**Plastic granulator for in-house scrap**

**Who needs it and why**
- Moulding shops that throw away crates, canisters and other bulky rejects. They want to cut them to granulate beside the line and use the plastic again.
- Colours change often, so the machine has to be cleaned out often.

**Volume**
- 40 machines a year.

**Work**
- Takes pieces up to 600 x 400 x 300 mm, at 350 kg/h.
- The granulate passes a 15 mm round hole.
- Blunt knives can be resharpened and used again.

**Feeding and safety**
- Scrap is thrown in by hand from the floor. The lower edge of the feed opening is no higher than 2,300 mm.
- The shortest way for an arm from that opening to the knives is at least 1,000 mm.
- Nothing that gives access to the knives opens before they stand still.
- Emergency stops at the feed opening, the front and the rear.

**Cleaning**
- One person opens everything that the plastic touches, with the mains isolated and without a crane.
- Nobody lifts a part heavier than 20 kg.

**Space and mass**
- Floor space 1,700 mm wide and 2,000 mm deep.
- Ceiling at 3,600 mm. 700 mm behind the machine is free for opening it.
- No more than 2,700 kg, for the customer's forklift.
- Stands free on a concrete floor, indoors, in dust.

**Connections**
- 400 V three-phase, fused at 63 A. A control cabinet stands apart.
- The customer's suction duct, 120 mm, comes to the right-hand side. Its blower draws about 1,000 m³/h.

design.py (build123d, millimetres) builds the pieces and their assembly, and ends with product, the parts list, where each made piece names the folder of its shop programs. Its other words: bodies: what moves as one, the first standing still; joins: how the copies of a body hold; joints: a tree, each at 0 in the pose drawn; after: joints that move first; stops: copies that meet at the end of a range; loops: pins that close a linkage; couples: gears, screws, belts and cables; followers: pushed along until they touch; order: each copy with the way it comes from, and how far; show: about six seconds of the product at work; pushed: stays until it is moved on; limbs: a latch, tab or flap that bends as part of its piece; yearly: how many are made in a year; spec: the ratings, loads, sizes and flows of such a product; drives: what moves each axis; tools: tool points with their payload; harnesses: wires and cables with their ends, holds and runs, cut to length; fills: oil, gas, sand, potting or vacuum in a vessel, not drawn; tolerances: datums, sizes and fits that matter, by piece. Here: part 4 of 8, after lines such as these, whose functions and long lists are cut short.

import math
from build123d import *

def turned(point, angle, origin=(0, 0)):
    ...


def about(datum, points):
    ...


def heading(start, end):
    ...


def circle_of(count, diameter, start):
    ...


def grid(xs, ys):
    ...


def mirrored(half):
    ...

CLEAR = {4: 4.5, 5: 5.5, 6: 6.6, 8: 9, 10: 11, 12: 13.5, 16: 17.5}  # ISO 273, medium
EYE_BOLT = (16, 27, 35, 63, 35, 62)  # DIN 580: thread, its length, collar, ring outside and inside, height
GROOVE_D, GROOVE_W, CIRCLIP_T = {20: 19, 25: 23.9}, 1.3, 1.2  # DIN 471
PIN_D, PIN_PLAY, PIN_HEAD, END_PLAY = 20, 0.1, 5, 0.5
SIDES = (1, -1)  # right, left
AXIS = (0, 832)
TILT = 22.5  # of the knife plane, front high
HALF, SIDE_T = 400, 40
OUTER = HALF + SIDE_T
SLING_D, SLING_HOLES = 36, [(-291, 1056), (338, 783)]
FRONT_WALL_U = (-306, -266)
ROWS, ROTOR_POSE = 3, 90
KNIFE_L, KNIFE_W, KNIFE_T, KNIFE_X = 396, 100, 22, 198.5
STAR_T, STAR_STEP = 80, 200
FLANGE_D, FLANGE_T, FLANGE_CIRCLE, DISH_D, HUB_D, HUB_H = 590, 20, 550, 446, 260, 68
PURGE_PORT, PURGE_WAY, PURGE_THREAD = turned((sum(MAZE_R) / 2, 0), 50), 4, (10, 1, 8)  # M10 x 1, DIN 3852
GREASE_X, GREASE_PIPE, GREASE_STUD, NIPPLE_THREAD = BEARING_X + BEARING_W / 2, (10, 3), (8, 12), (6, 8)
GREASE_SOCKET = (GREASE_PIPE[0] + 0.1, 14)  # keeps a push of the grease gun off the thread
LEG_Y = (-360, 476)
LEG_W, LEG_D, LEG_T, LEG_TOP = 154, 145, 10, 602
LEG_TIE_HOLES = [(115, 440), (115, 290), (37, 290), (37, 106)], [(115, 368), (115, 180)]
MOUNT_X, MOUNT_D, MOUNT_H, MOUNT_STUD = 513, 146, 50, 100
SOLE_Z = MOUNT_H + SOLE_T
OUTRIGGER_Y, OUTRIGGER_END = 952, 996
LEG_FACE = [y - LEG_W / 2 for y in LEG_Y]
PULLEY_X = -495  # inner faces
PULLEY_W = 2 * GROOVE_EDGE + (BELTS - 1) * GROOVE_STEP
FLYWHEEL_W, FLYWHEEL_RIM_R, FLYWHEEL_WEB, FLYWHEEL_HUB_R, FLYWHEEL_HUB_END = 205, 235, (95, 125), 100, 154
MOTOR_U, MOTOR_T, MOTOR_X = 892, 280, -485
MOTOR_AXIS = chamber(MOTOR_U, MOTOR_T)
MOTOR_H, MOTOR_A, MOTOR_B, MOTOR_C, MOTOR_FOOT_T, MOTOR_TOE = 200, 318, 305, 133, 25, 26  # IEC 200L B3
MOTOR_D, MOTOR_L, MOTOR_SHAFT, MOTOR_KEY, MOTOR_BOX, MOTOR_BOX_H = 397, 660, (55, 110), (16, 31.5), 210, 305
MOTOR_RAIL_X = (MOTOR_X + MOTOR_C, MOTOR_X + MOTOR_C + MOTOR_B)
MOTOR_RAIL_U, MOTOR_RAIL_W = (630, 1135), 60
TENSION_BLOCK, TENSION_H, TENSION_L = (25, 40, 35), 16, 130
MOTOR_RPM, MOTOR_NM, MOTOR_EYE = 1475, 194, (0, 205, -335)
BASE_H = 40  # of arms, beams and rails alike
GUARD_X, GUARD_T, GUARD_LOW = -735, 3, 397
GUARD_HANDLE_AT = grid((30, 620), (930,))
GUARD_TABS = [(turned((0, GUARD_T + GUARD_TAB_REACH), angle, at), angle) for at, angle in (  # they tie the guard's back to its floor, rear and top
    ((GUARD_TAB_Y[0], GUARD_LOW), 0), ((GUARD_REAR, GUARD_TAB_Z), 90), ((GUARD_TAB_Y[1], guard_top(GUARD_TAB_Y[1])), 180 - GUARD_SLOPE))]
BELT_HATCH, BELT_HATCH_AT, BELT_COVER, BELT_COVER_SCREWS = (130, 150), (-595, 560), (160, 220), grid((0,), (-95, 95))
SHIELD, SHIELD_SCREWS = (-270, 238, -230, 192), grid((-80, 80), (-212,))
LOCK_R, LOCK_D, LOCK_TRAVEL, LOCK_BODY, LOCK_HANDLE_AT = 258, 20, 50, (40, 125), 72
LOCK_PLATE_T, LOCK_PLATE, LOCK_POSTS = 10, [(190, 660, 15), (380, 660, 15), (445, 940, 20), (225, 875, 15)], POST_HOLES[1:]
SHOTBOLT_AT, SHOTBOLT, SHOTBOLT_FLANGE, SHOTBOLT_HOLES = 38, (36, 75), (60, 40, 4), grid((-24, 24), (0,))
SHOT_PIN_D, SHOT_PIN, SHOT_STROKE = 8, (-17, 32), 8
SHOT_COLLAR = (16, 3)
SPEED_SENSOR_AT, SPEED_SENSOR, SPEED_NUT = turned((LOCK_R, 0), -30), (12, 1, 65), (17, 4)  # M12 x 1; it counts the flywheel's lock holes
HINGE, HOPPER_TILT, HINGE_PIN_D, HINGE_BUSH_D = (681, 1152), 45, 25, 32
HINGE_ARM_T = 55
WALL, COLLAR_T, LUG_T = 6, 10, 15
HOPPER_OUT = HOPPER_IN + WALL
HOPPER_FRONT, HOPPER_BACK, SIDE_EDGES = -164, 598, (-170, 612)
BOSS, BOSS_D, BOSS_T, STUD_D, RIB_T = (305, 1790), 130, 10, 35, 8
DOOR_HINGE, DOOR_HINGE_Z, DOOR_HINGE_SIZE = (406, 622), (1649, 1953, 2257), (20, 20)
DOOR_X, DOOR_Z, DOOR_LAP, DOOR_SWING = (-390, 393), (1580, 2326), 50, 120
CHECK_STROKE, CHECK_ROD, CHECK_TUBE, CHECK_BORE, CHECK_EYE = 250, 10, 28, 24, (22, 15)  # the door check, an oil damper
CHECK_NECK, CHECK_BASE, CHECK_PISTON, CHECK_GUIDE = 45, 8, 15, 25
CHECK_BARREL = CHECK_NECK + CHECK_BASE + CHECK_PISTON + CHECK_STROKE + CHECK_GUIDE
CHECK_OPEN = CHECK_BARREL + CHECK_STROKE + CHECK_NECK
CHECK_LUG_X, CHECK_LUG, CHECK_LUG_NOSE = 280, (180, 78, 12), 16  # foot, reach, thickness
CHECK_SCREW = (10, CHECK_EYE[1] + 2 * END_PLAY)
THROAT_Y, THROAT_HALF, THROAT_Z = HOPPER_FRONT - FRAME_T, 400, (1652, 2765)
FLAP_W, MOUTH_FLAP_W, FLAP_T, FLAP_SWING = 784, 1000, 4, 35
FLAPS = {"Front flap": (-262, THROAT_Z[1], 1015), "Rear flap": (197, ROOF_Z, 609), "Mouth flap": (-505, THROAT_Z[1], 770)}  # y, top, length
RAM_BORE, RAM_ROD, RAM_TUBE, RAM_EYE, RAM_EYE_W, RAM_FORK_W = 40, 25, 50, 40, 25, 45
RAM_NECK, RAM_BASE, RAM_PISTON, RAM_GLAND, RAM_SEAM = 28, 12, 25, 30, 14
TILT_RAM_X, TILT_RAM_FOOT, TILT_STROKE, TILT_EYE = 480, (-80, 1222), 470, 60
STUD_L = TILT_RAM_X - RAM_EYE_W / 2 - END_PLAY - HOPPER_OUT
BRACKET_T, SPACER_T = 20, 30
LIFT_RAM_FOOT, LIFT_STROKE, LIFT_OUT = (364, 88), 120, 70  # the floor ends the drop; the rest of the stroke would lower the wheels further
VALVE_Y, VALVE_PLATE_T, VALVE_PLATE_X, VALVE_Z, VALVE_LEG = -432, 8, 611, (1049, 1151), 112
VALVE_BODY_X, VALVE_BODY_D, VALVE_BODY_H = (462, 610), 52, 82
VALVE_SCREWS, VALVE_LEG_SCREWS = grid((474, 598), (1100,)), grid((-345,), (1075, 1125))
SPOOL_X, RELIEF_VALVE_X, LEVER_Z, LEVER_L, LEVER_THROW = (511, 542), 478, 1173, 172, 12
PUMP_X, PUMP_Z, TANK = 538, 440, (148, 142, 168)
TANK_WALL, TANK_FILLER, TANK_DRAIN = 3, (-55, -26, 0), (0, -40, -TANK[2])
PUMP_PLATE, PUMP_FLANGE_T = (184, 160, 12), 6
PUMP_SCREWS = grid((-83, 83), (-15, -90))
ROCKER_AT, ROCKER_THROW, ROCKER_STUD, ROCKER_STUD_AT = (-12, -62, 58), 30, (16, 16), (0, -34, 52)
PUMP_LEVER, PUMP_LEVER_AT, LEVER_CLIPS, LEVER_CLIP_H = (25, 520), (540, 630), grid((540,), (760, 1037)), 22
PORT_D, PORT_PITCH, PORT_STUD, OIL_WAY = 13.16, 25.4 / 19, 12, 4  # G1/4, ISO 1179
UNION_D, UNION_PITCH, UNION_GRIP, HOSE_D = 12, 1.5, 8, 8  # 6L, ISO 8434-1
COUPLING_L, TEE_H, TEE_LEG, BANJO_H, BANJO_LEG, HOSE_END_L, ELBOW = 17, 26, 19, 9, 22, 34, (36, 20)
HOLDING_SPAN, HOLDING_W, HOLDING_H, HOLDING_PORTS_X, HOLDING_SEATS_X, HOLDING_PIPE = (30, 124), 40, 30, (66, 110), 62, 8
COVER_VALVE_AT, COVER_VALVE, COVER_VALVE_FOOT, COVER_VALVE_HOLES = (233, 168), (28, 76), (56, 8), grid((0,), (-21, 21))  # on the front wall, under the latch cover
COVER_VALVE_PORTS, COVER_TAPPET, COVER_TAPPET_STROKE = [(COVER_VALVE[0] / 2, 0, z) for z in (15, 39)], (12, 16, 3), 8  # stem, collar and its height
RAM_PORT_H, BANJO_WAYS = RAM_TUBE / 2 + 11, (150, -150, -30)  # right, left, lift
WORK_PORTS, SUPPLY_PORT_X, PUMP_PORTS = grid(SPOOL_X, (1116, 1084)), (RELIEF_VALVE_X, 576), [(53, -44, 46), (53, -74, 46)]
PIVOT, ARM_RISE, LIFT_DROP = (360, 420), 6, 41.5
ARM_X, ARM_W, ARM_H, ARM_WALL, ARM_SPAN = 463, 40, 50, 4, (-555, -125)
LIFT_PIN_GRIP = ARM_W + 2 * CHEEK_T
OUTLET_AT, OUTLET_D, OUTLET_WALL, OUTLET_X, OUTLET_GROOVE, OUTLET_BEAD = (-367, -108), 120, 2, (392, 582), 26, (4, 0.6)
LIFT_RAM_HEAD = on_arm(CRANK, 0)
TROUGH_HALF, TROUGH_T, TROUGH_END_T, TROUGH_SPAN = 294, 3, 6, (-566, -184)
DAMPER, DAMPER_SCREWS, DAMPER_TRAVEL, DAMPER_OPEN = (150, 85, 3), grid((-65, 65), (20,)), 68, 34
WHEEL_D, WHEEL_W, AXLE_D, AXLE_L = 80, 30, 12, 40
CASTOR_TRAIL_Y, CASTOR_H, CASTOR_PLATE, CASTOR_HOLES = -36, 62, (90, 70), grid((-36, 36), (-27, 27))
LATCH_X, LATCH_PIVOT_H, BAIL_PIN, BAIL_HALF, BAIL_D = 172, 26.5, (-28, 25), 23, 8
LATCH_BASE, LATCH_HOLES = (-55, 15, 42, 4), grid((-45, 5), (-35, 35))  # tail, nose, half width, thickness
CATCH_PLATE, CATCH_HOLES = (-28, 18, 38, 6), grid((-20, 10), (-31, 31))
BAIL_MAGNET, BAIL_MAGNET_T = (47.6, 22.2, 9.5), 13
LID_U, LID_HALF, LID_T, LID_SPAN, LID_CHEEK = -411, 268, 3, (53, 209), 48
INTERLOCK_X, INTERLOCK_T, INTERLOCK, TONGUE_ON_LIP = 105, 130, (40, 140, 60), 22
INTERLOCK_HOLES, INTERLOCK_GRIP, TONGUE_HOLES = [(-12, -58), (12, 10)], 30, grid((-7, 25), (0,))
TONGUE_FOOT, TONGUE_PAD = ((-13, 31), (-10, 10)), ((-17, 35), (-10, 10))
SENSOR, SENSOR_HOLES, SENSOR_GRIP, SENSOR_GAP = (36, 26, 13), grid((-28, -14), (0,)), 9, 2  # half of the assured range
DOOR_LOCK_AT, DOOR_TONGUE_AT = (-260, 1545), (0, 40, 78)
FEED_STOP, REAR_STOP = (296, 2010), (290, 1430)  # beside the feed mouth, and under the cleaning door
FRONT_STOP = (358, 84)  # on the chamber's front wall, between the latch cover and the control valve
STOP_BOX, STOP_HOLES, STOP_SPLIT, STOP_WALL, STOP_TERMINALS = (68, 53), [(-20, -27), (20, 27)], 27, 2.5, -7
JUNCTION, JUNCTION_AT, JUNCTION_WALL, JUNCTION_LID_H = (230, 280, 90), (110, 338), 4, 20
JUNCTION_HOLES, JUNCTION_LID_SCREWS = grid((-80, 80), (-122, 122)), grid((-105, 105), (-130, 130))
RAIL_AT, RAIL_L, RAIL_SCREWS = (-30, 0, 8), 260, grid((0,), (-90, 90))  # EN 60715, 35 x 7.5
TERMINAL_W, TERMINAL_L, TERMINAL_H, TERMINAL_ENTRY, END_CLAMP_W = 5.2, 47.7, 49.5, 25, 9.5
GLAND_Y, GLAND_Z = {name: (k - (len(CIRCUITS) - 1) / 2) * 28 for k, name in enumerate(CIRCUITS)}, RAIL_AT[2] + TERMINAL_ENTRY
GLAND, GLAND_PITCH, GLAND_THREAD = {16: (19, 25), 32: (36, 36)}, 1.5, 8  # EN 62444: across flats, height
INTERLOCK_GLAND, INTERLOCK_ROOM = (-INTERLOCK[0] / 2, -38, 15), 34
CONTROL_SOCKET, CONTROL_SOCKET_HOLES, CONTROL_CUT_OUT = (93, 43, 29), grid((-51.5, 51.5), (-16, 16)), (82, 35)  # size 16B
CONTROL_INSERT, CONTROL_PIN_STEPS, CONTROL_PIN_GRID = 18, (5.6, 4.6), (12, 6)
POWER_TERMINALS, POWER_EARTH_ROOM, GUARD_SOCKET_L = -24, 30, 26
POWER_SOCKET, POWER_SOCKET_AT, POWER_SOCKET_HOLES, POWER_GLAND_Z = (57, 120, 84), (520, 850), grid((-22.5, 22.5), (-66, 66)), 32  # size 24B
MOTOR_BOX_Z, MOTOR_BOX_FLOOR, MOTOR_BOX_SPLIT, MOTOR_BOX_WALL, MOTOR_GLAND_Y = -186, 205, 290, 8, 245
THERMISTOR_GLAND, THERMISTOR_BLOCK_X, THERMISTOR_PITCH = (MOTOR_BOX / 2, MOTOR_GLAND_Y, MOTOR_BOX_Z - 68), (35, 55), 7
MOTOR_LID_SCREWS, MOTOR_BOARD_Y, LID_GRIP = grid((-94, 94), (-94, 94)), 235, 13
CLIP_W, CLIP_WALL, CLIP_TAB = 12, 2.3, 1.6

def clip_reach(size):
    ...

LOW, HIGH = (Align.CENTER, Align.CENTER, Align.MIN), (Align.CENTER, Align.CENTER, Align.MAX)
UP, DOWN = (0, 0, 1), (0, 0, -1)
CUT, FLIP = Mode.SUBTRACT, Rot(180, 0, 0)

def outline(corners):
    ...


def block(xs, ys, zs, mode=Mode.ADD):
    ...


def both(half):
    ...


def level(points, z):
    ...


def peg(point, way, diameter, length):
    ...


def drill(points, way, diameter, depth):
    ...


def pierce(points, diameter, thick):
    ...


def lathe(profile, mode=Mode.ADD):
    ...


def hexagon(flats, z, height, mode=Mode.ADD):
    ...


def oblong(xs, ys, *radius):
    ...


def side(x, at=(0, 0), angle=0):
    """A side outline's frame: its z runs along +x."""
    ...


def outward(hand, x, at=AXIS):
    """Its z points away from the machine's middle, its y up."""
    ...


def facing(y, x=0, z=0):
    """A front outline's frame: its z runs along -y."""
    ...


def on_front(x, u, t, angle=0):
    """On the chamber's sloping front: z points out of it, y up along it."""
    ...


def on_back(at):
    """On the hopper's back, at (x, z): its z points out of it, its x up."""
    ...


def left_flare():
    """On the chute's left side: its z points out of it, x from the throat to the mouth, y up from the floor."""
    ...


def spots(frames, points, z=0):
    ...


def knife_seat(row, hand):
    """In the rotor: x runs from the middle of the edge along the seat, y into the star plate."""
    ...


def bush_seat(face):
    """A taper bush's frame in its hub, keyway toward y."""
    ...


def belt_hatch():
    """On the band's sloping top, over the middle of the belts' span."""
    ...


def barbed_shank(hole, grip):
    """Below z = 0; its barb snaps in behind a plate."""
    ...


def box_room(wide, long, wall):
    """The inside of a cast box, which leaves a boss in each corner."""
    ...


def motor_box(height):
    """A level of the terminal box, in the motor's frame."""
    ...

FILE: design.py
def make_motor_housing():
    """The shaft points along z from its shoulder at the origin; the feet lie toward -y."""
    r, feet = MOTOR_D / 2, (-MOTOR_C - MOTOR_B - 28, 28 - MOTOR_C)
    with BuildPart() as housing:
        lathe([(0, -1), (79, -1), (79, -20), (182, -20), (182, -56), (190, -56), (190, -103), (175, -103), (175, -501), (0, -501)])
        with BuildSketch(Plane.XY.offset(-56)):
            with PolarLocations(r - 20, 36):
                Rectangle(40, 7)
        extrude(amount=-445)  # cooling fins
        for hand in SIDES:
            block((hand * 103, hand * (MOTOR_A / 2 + MOTOR_TOE)), (-MOTOR_H, MOTOR_FOOT_T - MOTOR_H), feet)
            block((hand * 103, hand * 135), (-MOTOR_H, -100), feet)
        drill([(x, -MOTOR_H, z) for x, z in grid(both(MOTOR_A / 2), (-MOTOR_C, -MOTOR_C - MOTOR_B))], (0, 1, 0), 18.5, MOTOR_FOOT_T)
        with Locations(motor_box(0)):
            block(both(MOTOR_BOX / 2), both(MOTOR_BOX / 2), (158, MOTOR_BOX_SPLIT))
        extrude(motor_box(MOTOR_BOX_FLOOR) * box_room(MOTOR_BOX, MOTOR_BOX, MOTOR_BOX_WALL), MOTOR_BOX_SPLIT - MOTOR_BOX_FLOOR, mode=CUT)
        drill([(x, MOTOR_BOX_SPLIT, MOTOR_BOX_Z + z) for x, z in MOTOR_LID_SCREWS], (0, -1, 0), 6, 16)
        drill([(MOTOR_BOX / 2, MOTOR_GLAND_Y, MOTOR_BOX_Z)], (-1, 0, 0), 32, MOTOR_BOX_WALL)
        drill([THERMISTOR_GLAND], (-1, 0, 0), 16, MOTOR_BOX_WALL)
        peg(MOTOR_EYE, (0, -1, 0), 44, 40)
        drill([MOTOR_EYE], (0, -1, 0), EYE_BOLT[0], EYE_BOLT[1] + 3)
        drill([(0, 0, 0)], DOWN, MOTOR_SHAFT[0] + 0.2, MOTOR_L)
        drill([(0, 0, -164)], DOWN, 176, 229)
    return housing.part


def make_motor_cowl():
    r = MOTOR_D / 2
    with BuildPart() as cowl:
        lathe([(0, -MOTOR_L), (r, -MOTOR_L, 20), (r, -501), (r - 12, -501), (r - 12, 3 - MOTOR_L, 10), (0, 3 - MOTOR_L)])
        with BuildSketch(Plane.XY.offset(-MOTOR_L)):  # air inlet
            for ring in (143, 119, 95, 71, 48):
                Circle(ring + 4)
                Circle(ring - 4, mode=CUT)
            with PolarLocations(0, 3):
                Rectangle(MOTOR_D, 16, mode=CUT)
        extrude(amount=3, mode=CUT)
    return cowl.part


def make_motor_shaft():
    r, long = MOTOR_SHAFT[0] / 2, MOTOR_SHAFT[1]
    with BuildPart() as shaft:
        lathe([(0, long), (r - 2, long), (r, long - 2), (r, -167), (87, -167), (87, -390), (r, -390), (r, -620), (0, -620)])
        block(both(MOTOR_KEY[0] / 2), (0, MOTOR_KEY[1]), (5, long - 5))
        with Locations((0, 0, -580)):
            with PolarLocations(82, 7):
                Box(120, 3, 64)  # fan
    return shaft.part


# ---- Bought: hydraulics
def oil_ports(points, way):
    drill(points, way, PORT_D, PORT_STUD + 1)
    drill(points, way, OIL_WAY, PORT_STUD + 9)


def ram_ports(length):
    return [(x, 0, RAM_PORT_H) for x in (RAM_NECK + RAM_BASE + 2.5, length - RAM_GLAND - 2.5)]


def holding_ports():
    return [(x, 0, RAM_PORT_H + HOLDING_H) for x in HOLDING_PORTS_X]


def valve_ports():
    """In the valve's frame: A and B of each spool on its back, P and T underneath."""
    start, top = VALVE_BODY_X[0], VALVE_Z[1]
    return [([(x - start, VALVE_BODY_D, z - top) for x, z in WORK_PORTS], (0, -1, 0)),
            ([(x - start, VALVE_BODY_D / 2, -VALVE_BODY_H) for x in SUPPLY_PORT_X], UP)]


def ram_barrel(length, fork):
    """The rear pin lies along z at the origin and the rod leaves along x. The G1/4 ports face z."""
    wide = RAM_FORK_W if fork else RAM_EYE_W
    with BuildPart() as barrel:
        peg((RAM_NECK, 0, 0), (1, 0, 0), RAM_TUBE, length - RAM_NECK)
        chamfer(barrel.edges().filter_by(GeomType.CIRCLE), 2)
        with BuildSketch(Plane.YZ.offset(length - RAM_SEAM)):  # seam of the gland
            Circle(RAM_TUBE / 2)
            Circle(RAM_TUBE / 2 - 1, mode=CUT)
        extrude(amount=1, mode=CUT)
        Cylinder(RAM_EYE / 2, wide)
        block((0, RAM_NECK + 2), both(16), both(wide / 2))
        if fork:
            block((-RAM_EYE, RAM_NECK - 1), both(RAM_EYE), both(BRACKET_T / 2 + END_PLAY), CUT)
        Cylinder(PIN_D / 2 + 0.05, wide, mode=CUT)
        for port in ram_ports(length):
            peg(port, DOWN, 22, 17)
        oil_ports(ram_ports(length), DOWN)
        drill([(RAM_NECK + RAM_BASE, 0, 0)], (1, 0, 0), RAM_BORE, length - RAM_NECK - RAM_BASE - RAM_GLAND)
        drill([(length, 0, 0)], (-1, 0, 0), RAM_ROD + 0.1, RAM_GLAND)
    return barrel.part

def holding_valve(length):
    """On the barrel's base port, with a steel pipe to the other. Its two seats let oil out of one end only while the pump feeds the other.
    It is one body with its hollow bolts, and the cartridges' insides are left out"""
    (base, *_), (head, *_) = ram_ports(length)
    top, pipe = RAM_PORT_H + HOLDING_H, RAM_PORT_H + BANJO_H
    with BuildPart() as valve:
        block(HOLDING_SPAN, both(HOLDING_W / 2), (RAM_PORT_H + 2, top))
        chamfer(valve.edges().filter_by(Axis.Z), 2)
        with Locations(facing(0, HOLDING_SEATS_X, top - HOLDING_H / 2)):  # cartridges, with sealed adjusters
            Cylinder(11, HOLDING_W + 12)
            Cylinder(7, HOLDING_W + 28)
        peg((HOLDING_SPAN[1], 0, pipe), (1, 0, 0), HOLDING_PIPE, head - HOLDING_SPAN[1])
        peg((head, 0, RAM_PORT_H + 2), UP, 20, 2 * BANJO_H - 2)
        with Locations(*ram_ports(length)):
            port_stud()
        for x, z in ((base, top), (head, pipe + BANJO_H)):
            extrude(Pos(x, 0, z) * outline(circle_of(6, 7, 0)), -3, mode=CUT)
        oil_ports(holding_ports(), DOWN)
        drill([(x, 0, RAM_PORT_H - PORT_STUD) for x in (base, head)], UP, OIL_WAY + 2, PORT_STUD + BANJO_H + 3)
        for start, end in ((base, HOLDING_PORTS_X[0] + OIL_WAY), (HOLDING_PORTS_X[1] - OIL_WAY, head)):
            drill([(start, 0, pipe)], (1, 0, 0), OIL_WAY + 1, end - start)
    return valve.part


def ram_rod(pins, out, eye):
    """In the barrel's frame, run out by so much."""
    tail = RAM_NECK + RAM_BASE + out
    with BuildPart() as rod:
        peg((tail, 0, 0), (1, 0, 0), RAM_BORE - 0.1, RAM_PISTON)
        peg((tail, 0, 0), (1, 0, 0), RAM_ROD, pins - tail - eye / 2 - 4)
    return rod.part


def ram_eye(diameter):
    with BuildPart() as eye:
        Cylinder(diameter / 2, RAM_EYE_W)
        fillet(eye.edges().filter_by(GeomType.CIRCLE), 3)
        block((-diameter / 2 - 4, 0), both(14), both(RAM_EYE_W / 2 - 0.5))
        Cylinder(PIN_D / 2 + 0.05, RAM_EYE_W, mode=CUT)
    return eye.part


def make_lift_rod():
    stem, eye = ram_rod(LIFT_PINS, LIFT_OUT, RAM_EYE), ram_eye(RAM_EYE)
    with BuildPart() as rod:
        add(stem)
        with Locations((LIFT_PINS, 0)):
            add(eye)
    return rod.part


def make_pump_body():
    """The origin lies amid the top edge of its flange's back."""
    wide, deep, high = TANK
    x, y, z = ROCKER_AT
    with BuildPart() as pump:
        block(both(wide / 2), (-PUMP_FLANGE_T - deep, -PUMP_FLANGE_T), (-high, 0))
        fillet(pump.edges().filter_by(Axis.Z).group_by(Axis.Y)[0], 5)
        block(both(wide / 2 - TANK_WALL), (TANK_WALL - PUMP_FLANGE_T - deep, -PUMP_FLANGE_T - TANK_WALL), (TANK_WALL - high, -2 * TANK_WALL), CUT)
        for mouth, inward in ((TANK_FILLER, DOWN), (TANK_DRAIN, UP)):
            peg(mouth, inward, 22, PORT_STUD)
            drill([mouth], inward, PORT_D, PORT_STUD)
        block(both(PUMP_PLATE[0] / 2), (-PUMP_FLANGE_T, 0), (-PUMP_PLATE[1], 0))
        drill([(sx, 0, sz) for sx, sz in PUMP_SCREWS], (0, -1, 0), CLEAR[8], PUMP_FLANGE_T)
        block((-47, 41), (-137, -92), (0, 38))  # valve head
        peg((-47, -125, 26), (-1, 0, 0), 16, 38)  # release screw
        peg((41, -122, 12), (1, 0, 0), 16, 34)  # relief valve
        block((40, 66), (-90, -28), (0, 46))  # port block
        oil_ports(PUMP_PORTS, DOWN)
        block((x - 10, x + 10), (y - 15, y + 15), (0, z + 8))  # plunger guide
        peg((x - 18, y, z), (1, 0, 0), 12, 36)
    return pump.part


def make_pump_rocker():
    with BuildPart() as rocker:
        extrude(Plane.YZ * outline(mirrored([(6, -45), (28, 0), (28, 45)])), 16, both=True)
        block(both(10.5), both(28), (-45, 16), CUT)
        peg(ROCKER_STUD_AT, (0, 1, 0), 32, 68)
        peg(ROCKER_STUD_AT, (0, -1, 0), *ROCKER_STUD)
        drill([(-16, 0, 0)], (1, 0, 0), 12.1, 32)
    return rocker.part


def make_valve_body():
    """The origin lies on the top edge of its mounting face, at the inner end."""
    start = VALVE_BODY_X[0]
    middle, pivot = VALVE_BODY_D / 2, LEVER_Z - VALVE_Z[1]
    with BuildPart() as valve:
        block((0, VALVE_BODY_X[1] - start), (0, VALVE_BODY_D), (-VALVE_BODY_H, 0))
        fillet(valve.edges().filter_by(Axis.Y), 5)
        block((VALVE_BODY_X[1] - start - 3, VALVE_BODY_X[1] - start), (12, VALVE_BODY_D - 12), (-VALVE_BODY_H, -6), CUT)
        drill([(x - start, 0, z - VALVE_Z[1]) for x, z in VALVE_SCREWS], (0, 1, 0), CLEAR[8], VALVE_BODY_D)
        for x in (spool - start for spool in SPOOL_X):
            block((x - 14, x + 14), (middle - 20, middle + 20), (0, 44))  # lever cap
            block((x - 7, x + 7), (middle - 20, middle + 12), (pivot - 14, pivot + 14), CUT)
            peg((x - 8, middle, pivot), (1, 0, 0), 6, 16)
            peg((x, middle, -VALVE_BODY_H), DOWN, 28, 32)  # spring cap
        with Locations((RELIEF_VALVE_X - start, middle)):  # relief valve, with its locknut and adjuster
            Cylinder(11, 24, align=LOW)
            Cylinder(4, 38, align=LOW)
        extrude(Pos(RELIEF_VALVE_X - start, middle, 24) * outline(circle_of(6, 15, 0)), 5)
        extrude(side(VALVE_BODY_X[1] - start - 3, (middle, -VALVE_BODY_H / 2)) * outline(circle_of(6, 18, 0)), 5)  # end plug
        for ports in valve_ports():
            oil_ports(*ports)
    return valve.part


def make_valve_lever():
    """Along z from its pivot, which lies along x."""
    with BuildPart() as lever:
        lathe([(0, -8), (6.5, -8), (6.5, 26), (10, 28), (10, 44), (6, 46), (6, 58), (8.5, 58), (8.5, 76), (5, 78), (5, LEVER_L - 16), (8, LEVER_L - 14), (8, LEVER_L, 4), (0, LEVER_L)])
        drill([(-7, 0, 0)], (1, 0, 0), 6.1, 14)
    return lever.part


def make_cover_valve_body():
    """In the pump's line. The shut latch cover holds it closed, so that neither hopper nor bin can move. Seat and spring are left out"""
    (wide, high), (long, thick), (stem, collar, collar_h) = COVER_VALVE, COVER_VALVE_FOOT, COVER_TAPPET
    with BuildPart() as body:
        Box(wide, wide, high, align=LOW)
        Box(wide, long, thick, align=LOW)
        pierce(COVER_VALVE_HOLES, CLEAR[6], thick)
        oil_ports(COVER_VALVE_PORTS, (-1, 0, 0))
        drill([(-OIL_WAY, 0, COVER_VALVE_PORTS[0][2])], UP, OIL_WAY - 1, COVER_VALVE_PORTS[1][2] - COVER_VALVE_PORTS[0][2])
        drill([(0, 0, high)], DOWN, stem + PIN_PLAY, stem)
        drill([(0, 0, high - stem)], DOWN, collar + PIN_PLAY, COVER_TAPPET_STROKE + collar_h)
    return body.part


def make_cover_valve_tappet():
    """Drawn pressed in by the cover."""
    stem, collar, collar_h = COVER_TAPPET
    foot, tip = COVER_VALVE[1] - stem - COVER_TAPPET_STROKE - collar_h, FRONT_WALL_U[0] - LID_U - LID_T
    with BuildPart() as tappet:
        lathe([(0, foot), (collar / 2, foot), (collar / 2, foot + collar_h), (stem / 2, foot + collar_h), (stem / 2, tip - 16), (3, tip - 16), (3, tip - 6),
               (stem / 2, tip - 6), (stem / 2, tip, 4), (0, tip)])
        hexagon(10, tip - 16, 4)  # locks the head, which is set to the cover
    return tappet.part


def port_stud():
    Cylinder(PORT_D / 2, PORT_STUD, align=HIGH)
    Cylinder(9.4, 2, align=LOW)  # with its captive seal


def tank_plug(vented):
    with BuildPart() as plug:
        port_stud()
        hexagon(14, 2, 6)
        if vented:
            drill([(0, 0, -PORT_STUD)], UP, OIL_WAY, PORT_STUD + 6)
            drill([(0, -7, 5)], (0, 1, 0), 2, 14)
    return plug.part


def make_stud_coupling():
    with BuildPart() as coupling:
        port_stud()
        hexagon(19, 2, 5)
        peg((0, 0, 0), UP, UNION_D, COUPLING_L)
        drill([(0, 0, -PORT_STUD)], UP, OIL_WAY, PORT_STUD + COUPLING_L)
    return coupling.part


def make_run_tee():
    with BuildPart() as tee:
        port_stud()
        hexagon(19, 2, 6)
        block(both(7), both(7), (TEE_H - 7, TEE_H + 7))
        peg((0, 0, 0), UP, UNION_D, TEE_H + TEE_LEG)
        peg((0, 0, TEE_H), (1, 0, 0), UNION_D, TEE_LEG)
        drill([(0, 0, -PORT_STUD)], UP, OIL_WAY, PORT_STUD + TEE_H + TEE_LEG)
        drill([(0, 0, TEE_H)], (1, 0, 0), OIL_WAY - 0.2, TEE_LEG)
    return tee.part


def make_banjo_coupling():
    with BuildPart() as banjo:
        port_stud()
        block(both(10), both(10), (2, 2 * BANJO_H - 2))
        hexagon(17, 2 * BANJO_H - 2, 5)
        peg((0, 0, BANJO_H), (1, 0, 0), UNION_D, BANJO_LEG)
        drill([(0, 0, -PORT_STUD)], UP, OIL_WAY + 1, PORT_STUD + BANJO_H + 3)
        drill([(0, 0, BANJO_H)], (1, 0, 0), OIL_WAY, BANJO_LEG)
    return banjo.part


def union_nut():
    hexagon(14, -UNION_GRIP, UNION_GRIP + 6)
    Cylinder(UNION_D / 2, UNION_GRIP, align=HIGH, mode=CUT)


def make_hose_end():
    with BuildPart() as end:
        union_nut()
        lathe([(0, 0), (4, 0), (4, 10), (6, 10), (6, HOSE_END_L), (0, HOSE_END_L)])
        pierce([(0, 0)], OIL_WAY, HOSE_END_L)
    return end.part


def make_hose_elbow():
    reach, high = ELBOW
    with BuildPart() as elbow:
        union_nut()
        peg((reach, 0, high), (-1, 0, 0), 12, HOSE_END_L - 10)
        with BuildLine() as neck:
            FilletPolyline((0, 0, 0), (0, 0, high), (reach, 0, high), radius=10)
        for diameter, mode in ((7, Mode.ADD), (OIL_WAY, CUT)):
            with BuildSketch():
                Circle(diameter / 2)
            sweep(path=neck.wire(), mode=mode)
    return elbow.part


def make_hose_holder():
    r = HOSE_D + CLIP_WALL
    with BuildPart() as holder:
        lathe([*barbed_shank(10, LEG_T), (7, 0), (7, 2), (0, 2)])
        drill([(0, 0, 0)], DOWN, 7.4, LEG_T + 3)
        peg((0, -CLIP_W / 2, r), (0, 1, 0), 2 * r - 0.2, CLIP_W)
        drill([(0, -CLIP_W / 2, r)], (0, 1, 0), 2 * HOSE_D, CLIP_W)
    return holder.part


def make_lever_grip():
    r = PUMP_LEVER[0] / 2
    with BuildPart() as grip:
        lathe([(0, 0), (r - 0.4, 0), (r - 0.4, -105), (r + 4, -105), (r + 4, 5, 4), (0, 5)])
    return grip.part


def make_lever_clip():
    """The lever lies along y."""
    r = PUMP_LEVER[0] / 2
    with BuildPart() as clip:
        extrude(Plane.XZ * outline(mirrored([(10, 0), (r + 3.5, LEVER_CLIP_H), (r + 1.5, LEVER_CLIP_H + 8)])), 8, both=True)
        drill([(0, -8, LEVER_CLIP_H)], (0, 1, 0), 2 * r, 16)
        extrude(Plane.XZ * outline(mirrored([(r - 1.6, LEVER_CLIP_H), (r + 0.4, LEVER_CLIP_H + 8)])), 8, both=True, mode=CUT)
        pierce([(0, 0)], CLEAR[5], 3)
        drill([(0, 0, 3)], UP, 10, LEVER_CLIP_H)
    return clip.part


def make_pipe_seal():
    """Drawn free; its lip is pressed back by the docking plate."""
    r, free = OUTLET_D / 2, OUTLET_D / 2 - 1.3
    with BuildPart() as seal:
        lathe([(free, -10.5), (r + 5, -10.5), (r + 7, -4.5), (r + 2, -4.5), (r + 7.5, -1), (r + 7, 0), (free, -3.5)])
    return seal.part


# ---- Bought: wheels, latches and hinges
def wheel(hub):
    r, half = WHEEL_D / 2, WHEEL_W / 2
    flank = [(AXLE_D / 2 + 0.1, hub / 2), (13, hub / 2), (15, half - 3), (r - 9, half - 3), (r - 7, half), (r, half, 3)]
    with BuildPart() as disc:
        lathe([*flank, *[(p[0], -p[1], *p[2:]) for p in reversed(flank)]])
    return disc.part


def make_castor_plate():
    with BuildPart() as top:
        extrude(outline(oblong(both(CASTOR_PLATE[0] / 2), both(CASTOR_PLATE[1] / 2), 6)), -3)
        drill(level(CASTOR_HOLES, 0), DOWN, CLEAR[6], 3)
        lathe([(0, -3), (6, -3), (6, -15.2), (10, -15.2), (10, -18), (0, -18)])  # king pin
    return top.part


def make_castor_fork():
    axle = (-CASTOR_TRAIL_Y, -CASTOR_H)
    gap = WHEEL_W / 2 + 0.5
    with BuildPart() as fork:
        lathe([(6.1, -3.1), (30, -3.1, 4), (30, -15), (6.1, -15)])
        leg = outline([(-22, -14), (24, -14), (axle[0] + 14, axle[1] - 12, 9), (axle[0] - 12, axle[1] - 12, 9)])
        for hand in SIDES:
            extrude(Plane.XZ.offset(hand * gap) * leg, hand * 3)
        peg((axle[0], -gap - 5, axle[1]), (0, 1, 0), AXLE_D, 2 * gap + 10)
    return fork.part


def make_latch_base():
    """The lever's pivot stands over the origin; the U-bolt reaches along x."""
    tail, nose, half, thick = LATCH_BASE
    with BuildPart() as base:
        extrude(outline(oblong((tail, nose), both(half), 5)), thick)
        for hand in SIDES:
            extrude(Plane.XZ.offset(hand * 9) * outline(mirrored([(13, thick), (10, LATCH_PIVOT_H + 10, 9)])), hand * 3)
        peg((0, -14, LATCH_PIVOT_H), (0, 1, 0), 8, 28)
        pierce(LATCH_HOLES, CLEAR[6], thick)
    return base.part


def make_latch_lever():
    with BuildPart() as lever:
        extrude(Plane.XZ * outline([(10, 16, 8), (10, 37, 8), (-110, 39, 5), (-110, 26, 5), (-52, 22), (-50, LATCH_BASE[3]), (-42, LATCH_BASE[3]), (-38, 14)]), 8.8, both=True)
        drill([(0, -9, LATCH_PIVOT_H)], (0, 1, 0), 8.1, 18)
        drill([(BAIL_PIN[0], -9, BAIL_PIN[1])], (0, 1, 0), 14.1, 18)
    return lever.part


def latch_bail(reach):
    x, z = BAIL_PIN
    with BuildPart() as bail:
        with BuildLine() as bow:
            FilletPolyline((x - 20, -BAIL_HALF, z), (reach, -BAIL_HALF, z), (reach, BAIL_HALF, z), (x - 20, BAIL_HALF, z), radius=14)
        with BuildSketch(Plane(origin=(x - 20, -BAIL_HALF, z), z_dir=(1, 0, 0))):
            Circle(BAIL_D / 2)
        sweep(path=bow.wire())
        peg((x, -BAIL_HALF - 6, z), (0, 1, 0), 14, 2 * BAIL_HALF + 12)
        for y in both(BAIL_HALF):
            peg((x - 14, y, z), (1, 0, 0), 12, 6.5)  # adjusting nut
    return bail.part


def make_latch_catch():
    """The U-bolt's bow crosses over the origin."""
    tail, nose, half, thick = CATCH_PLATE
    seat, top = -BAIL_D / 2 - 0.1, BAIL_PIN[1] + BAIL_D / 2
    with BuildPart() as catch:
        extrude(outline(oblong((tail, nose), both(half), 3)), thick)
        extrude(Plane.XZ * outline([(-24, thick), (seat, thick), (seat, top), (1, top + 3), (1, top + 7), (-14, top + 7, 5)]), 8, both=True)
        pierce(CATCH_HOLES, CLEAR[6], thick)
    return catch.part


def make_bail_magnet():
    """Holds the opened U-bolt out of its hook's way while the bin is lowered."""
    with BuildPart() as magnet:
        Box(*BAIL_MAGNET, align=HIGH)
    return magnet.part


def make_door_hinge_pin():
    diameter, high = DOOR_HINGE_SIZE
    with BuildPart() as half:
        lathe([(0, -high), (diameter / 2, -high, 3), (diameter / 2, 0), (5, 0), (5, high - 3.9), (6.5, high - 3.9), (6.5, high, 1), (0, high)])
        block(both(WALL / 2), (SIDE_EDGES[1] - DOOR_HINGE[1], 0), (3 - high, 0))
        block((-1.5 * WALL, -WALL / 2), (HOPPER_BACK + WALL - DOOR_HINGE[1], 0), (3 - high, 0))
    return half.part


def make_door_hinge_leaf():
    diameter, high = DOOR_HINGE_SIZE
    face = HOPPER_BACK + 2 * WALL - DOOR_HINGE[1]
    with BuildPart() as half:
        lathe([(0, 0), (diameter / 2 - 0.5, 0), (diameter / 2 - 0.5, high, 2), (0, high)])
        block((-55, -5), (face, face + 8), (0, high - 3))
        pierce([(0, 0)], 10.1, high)
        drill([(0, 0, high)], DOWN, 13.2, 4)
    return half.part


def check_eye(x):
    with Locations((x, 0)):
        Cylinder(CHECK_EYE[0] / 2, CHECK_EYE[1])
        Cylinder((CHECK_SCREW[0] + PIN_PLAY) / 2, CHECK_EYE[1], mode=CUT)


def make_door_check_barrel():
    """Its eye lies at the origin, and the rod leaves along x."""
    with BuildPart() as barrel:
        peg((CHECK_NECK, 0, 0), (1, 0, 0), CHECK_TUBE, CHECK_BARREL - CHECK_NECK)
        fillet(barrel.edges().filter_by(GeomType.CIRCLE), 2)
        peg((0, 0, 0), (1, 0, 0), CHECK_ROD, CHECK_NECK)
        check_eye(0)
        drill([(CHECK_NECK + CHECK_BASE, 0, 0)], (1, 0, 0), CHECK_BORE, CHECK_PISTON + CHECK_STROKE)
        drill([(CHECK_BARREL, 0, 0)], (-1, 0, 0), CHECK_ROD + PIN_PLAY, CHECK_GUIDE)
    return barrel.part


def make_door_check_rod():
    """In the barrel's frame. The end of its stroke stops the open door."""
    tail = CHECK_NECK + CHECK_BASE + CHECK_STROKE - CHECK_OPEN + CHECK_PINS
    with BuildPart() as rod:
        peg((tail, 0, 0), (1, 0, 0), CHECK_BORE - PIN_PLAY, CHECK_PISTON)
        peg((tail, 0, 0), (1, 0, 0), CHECK_ROD, CHECK_PINS - tail)
        check_eye(CHECK_PINS)
    return rod.part


# ---- Bought: electrics
def make_guard_lock_body():
    """It has no key release: without current it stays locked."""
    wide, long, high = INTERLOCK
    with BuildPart() as body:
        extrude(outline(oblong(both(wide / 2), both(long / 2), 3)), high)
        block(both(2), (long / 2 - 30, long / 2), (high - 32, high), CUT)
        pierce(INTERLOCK_HOLES, CLEAR[5], high)
        drill(level(INTERLOCK_HOLES, high), DOWN, 10, high - INTERLOCK_GRIP)
        drill([INTERLOCK_GLAND], (1, 0, 0), 16, INTERLOCK_ROOM)
    return body.part


def make_guard_lock_tongue():
    with BuildPart() as tongue:
        block(*TONGUE_FOOT, (-3, 0))
        extrude(Plane.YZ * outline([(-5, 0), (9, 0), (30, -40, 3), (18, -46, 3)]), 1.5, both=True)
        drill(level(TONGUE_HOLES, 0), DOWN, CLEAR[4], 3)
    return tongue.part


def make_safety_sensor():
    """It senses along x, from the origin."""
    long, wide, high = SENSOR
    with BuildPart() as sensor:
        extrude(outline(oblong((-long, 0), both(wide / 2), 2)), high)
        pierce(SENSOR_HOLES, CLEAR[4], high)
        drill(level(SENSOR_HOLES, high), DOWN, 8, high - SENSOR_GRIP)
    return sensor.part


def make_shotbolt_body():
    """Its pin points down from the flange. Coil, spring and contacts are left out"""
    long, wide, thick = SHOTBOLT_FLANGE
    with BuildPart() as body:
        extrude(outline(oblong(both(long / 2), both(wide / 2), 5)), thick)
        lathe([(0, 0), (SHOTBOLT[0] / 2, 0), (SHOTBOLT[0] / 2, SHOTBOLT[1], 3), (0, SHOTBOLT[1])])
        pierce([(0, 0)], SHOT_PIN_D + PIN_PLAY, SHOT_PIN[1])
        drill([(0, 0, SHOT_PIN[1] - SHOT_COLLAR[1])], UP, SHOT_COLLAR[0] + 2 * PIN_PLAY, SHOT_COLLAR[1] + SHOT_STROKE)
        pierce(SHOTBOLT_HOLES, CLEAR[4], thick)
    return body.part


def make_shotbolt_pin():
    r, (tip, tail), (collar, thick) = SHOT_PIN_D / 2, SHOT_PIN, SHOT_COLLAR
    with BuildPart() as pin:
        lathe([(0, tip), (r - 1, tip), (r, tip + 1), (r, tail - thick), (collar / 2, tail - thick), (collar / 2, tail), (0, tail)])
    return pin.part


def make_speed_sensor():
    """It senses downward, from the origin."""
    with BuildPart() as barrel:
        Cylinder(SPEED_SENSOR[0] / 2, SPEED_SENSOR[2], align=LOW)
        chamfer(barrel.edges().filter_by(GeomType.CIRCLE), 0.7)
    return barrel.part


def make_speed_sensor_nut():
    flats, high = SPEED_NUT
    with BuildPart() as nut:
        hexagon(flats, 0, high)
        pierce([(0, 0)], SPEED_SENSOR[0], high)
    return nut.part


def stop_shell(zs, room):
    wide, wall = STOP_BOX[0], STOP_WALL
    extrude(Plane.XY.offset(zs[0]) * outline(oblong(both(wide / 2), both(wide / 2), 5)), zs[1] - zs[0])
    extrude(Plane.XY.offset(room[0]) * outline(oblong(both(wide / 2 - wall), both(wide / 2 - wall), 5 - wall / 2)), room[1] - room[0], mode=CUT)


def make_stop_box():
    with BuildPart() as box:
        stop_shell((0, STOP_SPLIT), (STOP_WALL, STOP_SPLIT))
        pierce(grid(*zip(*STOP_HOLES)), CLEAR[4], STOP_WALL)
        drill([(0, -STOP_BOX[0] / 2, STOP_SPLIT / 2)], (0, 1, 0), 16, STOP_WALL)
    return box.part


def make_stop_contacts():
    """Two break contacts on the box's floor, under the button's plunger."""
    with BuildPart() as contacts:
        block(both(10), (STOP_TERMINALS, 20), (STOP_WALL, STOP_SPLIT))
        block(both(10), both(7), (STOP_SPLIT, STOP_BOX[1] - 10))
    return contacts.part


def make_stop_lid():
    wide, high = STOP_BOX
    with BuildPart() as lid:
        stop_shell((STOP_SPLIT, high), (STOP_SPLIT, high - STOP_WALL))
        fillet(lid.edges().group_by(Axis.Z)[-1], 2)
        drill([(0, 0, high)], DOWN, 22.2, STOP_WALL)
        drill(level(grid(both(wide / 2 - 6.5), both(wide / 2 - 6.5)), high), DOWN, 6, 1.5)
    return lid.part


def make_stop_collar():
    with BuildPart() as collar:
        lathe(about((0, -STOP_BOX[1]), [(0, -10), (11, -10), (11, -9), (14.5, -9), (14.5, -STOP_WALL), (11, -STOP_WALL), (11, 0), (14.75, 0),
                                        (14.75, 11, 1.2), (9.15, 11), (9.15, 5), (0, 5)]))
    return collar.part


def make_stop_button():
    with BuildPart() as button:
        lathe(about((0, -STOP_BOX[1]), [(0, 10.2), (9, 10.2), (9, 20), (20, 20, 1.5), (20, 39, 9.5), (0, 39)]))
    return button.part


def make_junction_box():
    wide, long, high = JUNCTION
    bosses = [turned(p, 0, RAIL_AT) for p in RAIL_SCREWS]
    with BuildPart() as box:
        extrude(outline(oblong(both(wide / 2), both(long / 2), 6)), high)
        extrude(Plane.XY.offset(JUNCTION_WALL) * box_room(wide, long, JUNCTION_WALL), high, mode=CUT)
        for boss in level(bosses, 0):
            peg(boss, UP, 14, RAIL_AT[2])
        drill(level(bosses, RAIL_AT[2]), DOWN, 4, 6.5)
        pierce(JUNCTION_HOLES, CLEAR[6], JUNCTION_WALL)
        drill(level(JUNCTION_LID_SCREWS, high), DOWN, 6, 16)
        drill([(-wide / 2, y, GLAND_Z) for y in GLAND_Y.values()], (1, 0, 0), 16, JUNCTION_WALL)
        with Locations(side(wide / 2, (0, GLAND_Z))):
            Box(*CONTROL_CUT_OUT, JUNCTION_WALL, align=HIGH, mode=CUT)
            drill(level(CONTROL_SOCKET_HOLES, 0), DOWN, 4, JUNCTION_WALL)
    return box.part


def make_terminal_rail():
    with BuildPart() as rail:
        extrude(Plane.XZ * outline(mirrored([(13.5, 0), (13.5, 6.5), (17.5, 6.5), (17.5, 7.5), (12.5, 7.5), (12.5, 1)])), RAIL_L / 2, both=True)
        pierce(RAIL_SCREWS, CLEAR[4], 1)
    return rail.part


def rail_block(wide, entries):
    """A terminal or an end clamp, in the rail's frame. Its lips take the rail's flanges."""
    half, shoulder = TERMINAL_L / 2, TERMINAL_H - 10.5
    with BuildPart() as case:
        section = [(17.6, 7.5), (17.6, 6.4), (16, 6.4), (16, 2), (half, 2), (half, shoulder), (half - 7, shoulder), (half - 7, TERMINAL_H)]
        extrude(Plane.XZ * outline(mirrored(section)), wide / 2, both=True)
        for hand in entries:
            drill([(hand * half, 0, TERMINAL_ENTRY)], (-hand, 0, 0), 3.4, 8)
            drill([(hand * 11, 0, TERMINAL_H)], DOWN, 3.8, 12)
    return case.part


def make_control_socket():
    long, wide, high = CONTROL_SOCKET
    with BuildPart() as socket:
        extrude(outline(oblong(both(long / 2 + 10), both(wide / 2), 4)), 4)
        extrude(outline(oblong(both(long / 2), both(wide / 2), 6)), high)
        extrude(Plane.XY.offset(high) * outline(oblong(both(long / 2 - 6), both(wide / 2 - 4), 3)), -16, mode=CUT)
        Box(CONTROL_CUT_OUT[0] - 2, CONTROL_CUT_OUT[1] - 1, CONTROL_INSERT, align=HIGH)
        with Locations((0, 0, high - 16)):
            with GridLocations(*CONTROL_PIN_STEPS, *CONTROL_PIN_GRID):
                Cylinder(0.8, 11, align=LOW)
        pierce(CONTROL_SOCKET_HOLES, CLEAR[4], 4)
        for x in both(long / 2 - 20):  # for the hood's levers
            for hand in SIDES:
                peg((x, hand * (wide / 2 - 1), high - 10), (0, hand, 0), 6, 7)
    return socket.part


def make_power_socket():
    wide, long, high = POWER_SOCKET
    with BuildPart() as socket:
        extrude(outline(oblong(both(wide / 2), both(long / 2 + 12), 5)), 4)
        extrude(outline(oblong(both(wide / 2), both(long / 2), 6)), high)
        extrude(Plane.XY.offset(high) * outline(oblong(both(wide / 2 - 10), both(long / 2 - 7), 3)), -20, mode=CUT)
        with Locations((0, 0, high - 20)):
            with GridLocations(17, 30, 2, 3):
                Cylinder(3, 15, align=LOW)
        block(both(wide / 2 - 4), (POWER_TERMINALS, long / 2 - GLAND_THREAD), (6, high - 28), CUT)  # wiring room
        drill([(0, long / 2, POWER_GLAND_Z)], (0, -1, 0), 32, GLAND_THREAD)
        drill([(0, -long / 2, POWER_GLAND_Z)], (0, 1, 0), 16, POWER_EARTH_ROOM)
        pierce(POWER_SOCKET_HOLES, CLEAR[5], 4)
        for y in both(long / 2 - 22):  # for the hood's levers
            for hand in SIDES:
                peg((hand * (wide / 2 - 1), y, high - 10), (hand, 0, 0), 6, 7)
    return socket.part


def make_guard_socket():
    """M12, A-coded, on a panel below z = 0."""
    with BuildPart() as socket:
        lathe([(0, -GUARD_SOCKET_L), (6, -GUARD_SOCKET_L), (6, -15), (8, -15), (8, 0), (10, 0), (10, 4), (6, 4), (6, -5), (4.1, -5), (4.1, 4), (0, 4)])
    return socket.part


def make_guard_socket_nut():
    with BuildPart() as nut:
        hexagon(19, -GUARD_T - 3, 3)
        Cylinder(8, 20, mode=CUT)
    return nut.part


def cable_gland(size, cable):
    """Drawn shut on its cable."""
    flats, high = GLAND[size]
    with BuildPart() as gland:
        lathe([(0, -GLAND_THREAD), (size / 2, -GLAND_THREAD), (size / 2, 7), (0.48 * flats, 7), (0.48 * flats, high, 0.15 * flats), (0, high)])
        hexagon(flats, 0, 5)
        hexagon(flats, 7, 0.4 * high)
        Cylinder(cable / 2, 4 * high, mode=CUT)
        drill([(0, 0, 7)], DOWN, size - 5, 7 + GLAND_THREAD)
    return gland.part


def cable_clip(size):
    """The cable runs along y over the origin. Band and rubber lining are one body"""
    r, reach = size / 2 + CLIP_WALL, clip_reach(size)
    with BuildPart() as clip:
        extrude(outline([(0, -CLIP_W / 2), (reach + 6, -CLIP_W / 2, 4), (reach + 6, CLIP_W / 2, 4), (0, CLIP_W / 2)]), CLIP_TAB)
        peg((0, -CLIP_W / 2, r), (0, 1, 0), 2 * r - 0.2, CLIP_W)
        drill([(0, -CLIP_W / 2, r)], (0, 1, 0), size, CLIP_W)
        pierce([(reach, 0)], 5.3, CLIP_TAB)
    return clip.part


def snap_bush(hole):
    r = hole / 2
    with BuildPart() as bush:
        lathe([*barbed_shank(hole, SIDE_T), (r + 3, 0), (r + 3, 2), (0, 2)])
        Cylinder(r - 1.3, 3 * SIDE_T, mode=CUT)
    return bush.part


# ---- Frames of the assembly
CHAMBER = side(0, AXIS, -TILT)
BEDS = [CHAMBER * Rot(0, 0, 180), CHAMBER]  # front, rear
ROTOR = side(0, AXIS, ROTOR_POSE)
SEATS = [ROTOR * knife_seat(row, hand) for row in range(ROWS) for hand in SIDES]
KNIFE_BACKS = [seat * side(KNIFE_W, (-KNIFE_T / 2, z), 90) for seat in SEATS for z in both(STAR_STEP / 2)]
HOUSINGS = [outward(hand, OUTER) for hand in SIDES]
LEGS = [Pos(hand * OUTER, y, SOLE_Z) * Rot(0, 0, 90 - 90 * hand) for y in LEG_Y for hand in SIDES]
LEG_SEATS = [leg * side(LEG_T, (0, -SOLE_Z)) for leg in LEGS]
MOUNTS = [Pos(hand * MOUNT_X, y, MOUNT_H) for y in (*LEG_Y, OUTRIGGER_Y) for hand in SIDES]
FLYWHEEL = outward(-1, -PULLEY_X)
MOTOR = outward(-1, -MOTOR_X, MOTOR_AXIS) * Rot(0, 0, TILT)
BUSHES = [FLYWHEEL * bush_seat(FLYWHEEL_HUB_END), MOTOR * bush_seat(MOTOR_X - PULLEY_X + PULLEY_W)]
MOTOR_FEET = [CHAMBER * Pos(MOTOR_U + u, 2 * BASE_H, x) * Rot(-90, 0, 0) for x in MOTOR_RAIL_X for u in both(MOTOR_A / 2)]
TENSIONERS = [CHAMBER * Pos(u, 2 * BASE_H + TENSION_H, x) * Rot(0, 90 * way, 0) for u, way in zip(MOTOR_RAIL_U, (-1, 1)) for x in MOTOR_RAIL_X]  # they push the motor either way
MOTOR_TOES = [CHAMBER * Pos(MOTOR_U + way * (MOTOR_A / 2 + MOTOR_TOE), 2 * BASE_H + TENSION_H, x) * Rot(0, 90 * way, 0) for way in (-1, 1) for x in MOTOR_RAIL_X]
LOCK = outward(-1, LOCK_PLATE_T - GUARD_X, (LOCK_R, AXIS[1]))
SHOTBOLT_SEAT = LOCK * Pos(-LOCK_BODY[0] / 2, 0, SHOTBOLT_AT) * Rot(0, -90, 0)
SPEED_SEAT, SPEED_NUT_SEAT = (outward(-1, x, turned(SPEED_SENSOR_AT, 0, AXIS)) for x in (FLYWHEEL_W + SENSOR_GAP - PULLEY_X, LOCK_PLATE_T - GUARD_X))
FLARE = Pos(-THROAT_HALF, THROAT_Y, THROAT_Z[0]) * left_flare()
HOPPER_STOPS = {"feed stop": FLARE * Pos(*FEED_STOP) * Rot(0, 0, -90), "rear stop": on_back(REAR_STOP)}
STOPS = {**HOPPER_STOPS, "front stop": on_front(FRONT_STOP[0], FRONT_WALL_U[0], FRONT_STOP[1], -90)}
DOOR_LOCK = on_back(DOOR_LOCK_AT)

GUARD_HANDLES = [outward(-1, -GUARD_X, at) for at in GUARD_HANDLE_AT]
TAB_SEATS = [*[side(-OUTER, *tab) for tab in GUARD_TABS], *[spot * Rot(0, 0, 90) for spot in spots([belt_hatch()], BELT_COVER_SCREWS)]]
SHIELD_SEATS = [outward(-1, OUTER, turned(p, -TILT, MOTOR_AXIS)) for p in SHIELD_SCREWS]
SLING_COVERS = [outward(-1, OUTER, at) for at in SLING_HOLES]
GREASE_FEET = [Pos(hand * GREASE_X, 0, AXIS[1] + HUB_D / 2 - GREASE_SOCKET[1]) for hand in SIDES]
PURGE_SEATS = spots(HOUSINGS, [PURGE_PORT])
BOSSES = [outward(hand, HOPPER_OUT, BOSS) for hand in SIDES]
DOOR_FACE = HOPPER_BACK + 2 * WALL
CHECK_Y, CHECK_Z = HOPPER_BACK + WALL + CHECK_LUG[1], DOOR_Z[1] + CHECK_LUG[2] + CHECK_SCREW[1] / 2
CHECK_SWUNG = turned(about(DOOR_HINGE, [(CHECK_LUG_X, CHECK_Y)])[0], -DOOR_SWING, DOOR_HINGE)
CHECK_FOOT_X = CHECK_SWUNG[0] - math.sqrt(CHECK_OPEN ** 2 - (CHECK_SWUNG[1] - CHECK_Y) ** 2)
DOOR_CHECK, CHECK_PINS = Pos(CHECK_FOOT_X, CHECK_Y, CHECK_Z), CHECK_LUG_X - CHECK_FOOT_X
CHECK_SEATS = [DOOR_CHECK * Pos(0, 0, CHECK_SCREW[1] / 2) * Rot(0, 180, 0), DOOR_CHECK * Pos(CHECK_PINS, 0, -CHECK_SCREW[1] / 2)]  # hopper, door
*INNER_FLAPS, MOUTH_FLAP = (facing(y + FLAP_T, 0, top) for y, top, _ in FLAPS.values())  # the mouth flap is screwed on from the front, the others from behind
TILT_RAMS = [side(hand * TILT_RAM_X, TILT_RAM_FOOT, heading(TILT_RAM_FOOT, BOSS)) for hand in SIDES]
LIFT_RAM = side(ARM_X, LIFT_RAM_FOOT, heading(LIFT_RAM_FOOT, LIFT_RAM_HEAD))
TILT_PINS, LIFT_PINS = math.dist(TILT_RAM_FOOT, BOSS), math.dist(LIFT_RAM_FOOT, LIFT_RAM_HEAD)
HINGE_PIN_AT = [outward(hand, OUTER + HINGE_ARM_T, HINGE) * FLIP for hand in SIDES]
FORK_PIN_AT = [outward(hand, TILT_RAM_X + RAM_FORK_W / 2, TILT_RAM_FOOT) * FLIP for hand in SIDES]
LIFT_PIN_AT = [outward(hand, ARM_X + LIFT_PIN_GRIP / 2, at) * FLIP for hand, at in ((1, PIVOT), (-1, PIVOT), (1, LIFT_RAM_FOOT), (1, LIFT_RAM_HEAD))]
CIRCLIP_SEAT = END_PLAY + (GROOVE_W - CIRCLIP_T) / 2
PIN_CLIPS = [pin * Pos(0, 0, grip + CIRCLIP_SEAT) for pins, grip in ((LIFT_PIN_AT, LIFT_PIN_GRIP), (FORK_PIN_AT, RAM_FORK_W), (BOSSES, STUD_L + RAM_EYE_W + END_PLAY)) for pin in pins]
PUMP = Pos(PUMP_X, LEG_FACE[0] - PUMP_PLATE[2], PUMP_Z)
VALVE_FACE = VALVE_Y + VALVE_PLATE_T
LEVERS = [facing(VALVE_FACE + VALVE_BODY_D / 2, x, LEVER_Z) for x in SPOOL_X]
VALVE = Pos(VALVE_BODY_X[0], VALVE_FACE, VALVE_Z[1])
BARRELS = [TILT_RAMS[0], TILT_RAMS[1] * FLIP, LIFT_RAM]
VALVE_PORTS = [VALVE * Plane(origin=port, x_dir=(-1, 0, 0), z_dir=way).location * FLIP for ports, way in valve_ports() for port in ports]
COVER_VALVE_SEAT = on_front(COVER_VALVE_AT[0], FRONT_WALL_U[0], COVER_VALVE_AT[1])
TEES = VALVE_PORTS[:2]
COUPLINGS = [*VALVE_PORTS[2:], *[PUMP * Pos(*port) for port in PUMP_PORTS], *[COVER_VALVE_SEAT * side(x, at) for x, *at in COVER_VALVE_PORTS]]
BANJOS = [barrel * Pos(*port) * Rot(0, 0, way) for barrel, way in zip(BARRELS, BANJO_WAYS) for port in holding_ports()]
HOSE_ENDS = [*spots(TEES, [(0, 0)], TEE_H + TEE_LEG), *spots(COUPLINGS, [(0, 0)], COUPLING_L), *[banjo * side(BANJO_LEG, (0, BANJO_H)) for banjo in BANJOS]]
HOSE_ELBOWS = [tee * side(TEE_LEG, (0, TEE_H), 90) for tee in TEES]
HOSE_HOLDER = facing(LEG_FACE[1], OUTER) * Pos(*LEG_TIE_HOLES[1][0])
LIFT = side(0, PIVOT, -ARM_RISE)
OUTLET = LIFT * Pos(*OUTLET_AT)
INLET = OUTLET * Pos(0, 0, -TROUGH_HALF - TROUGH_END_T - DAMPER[2])
DAMPER_SEATS = [spot * FLIP for spot in spots([INLET], DAMPER_SCREWS)]
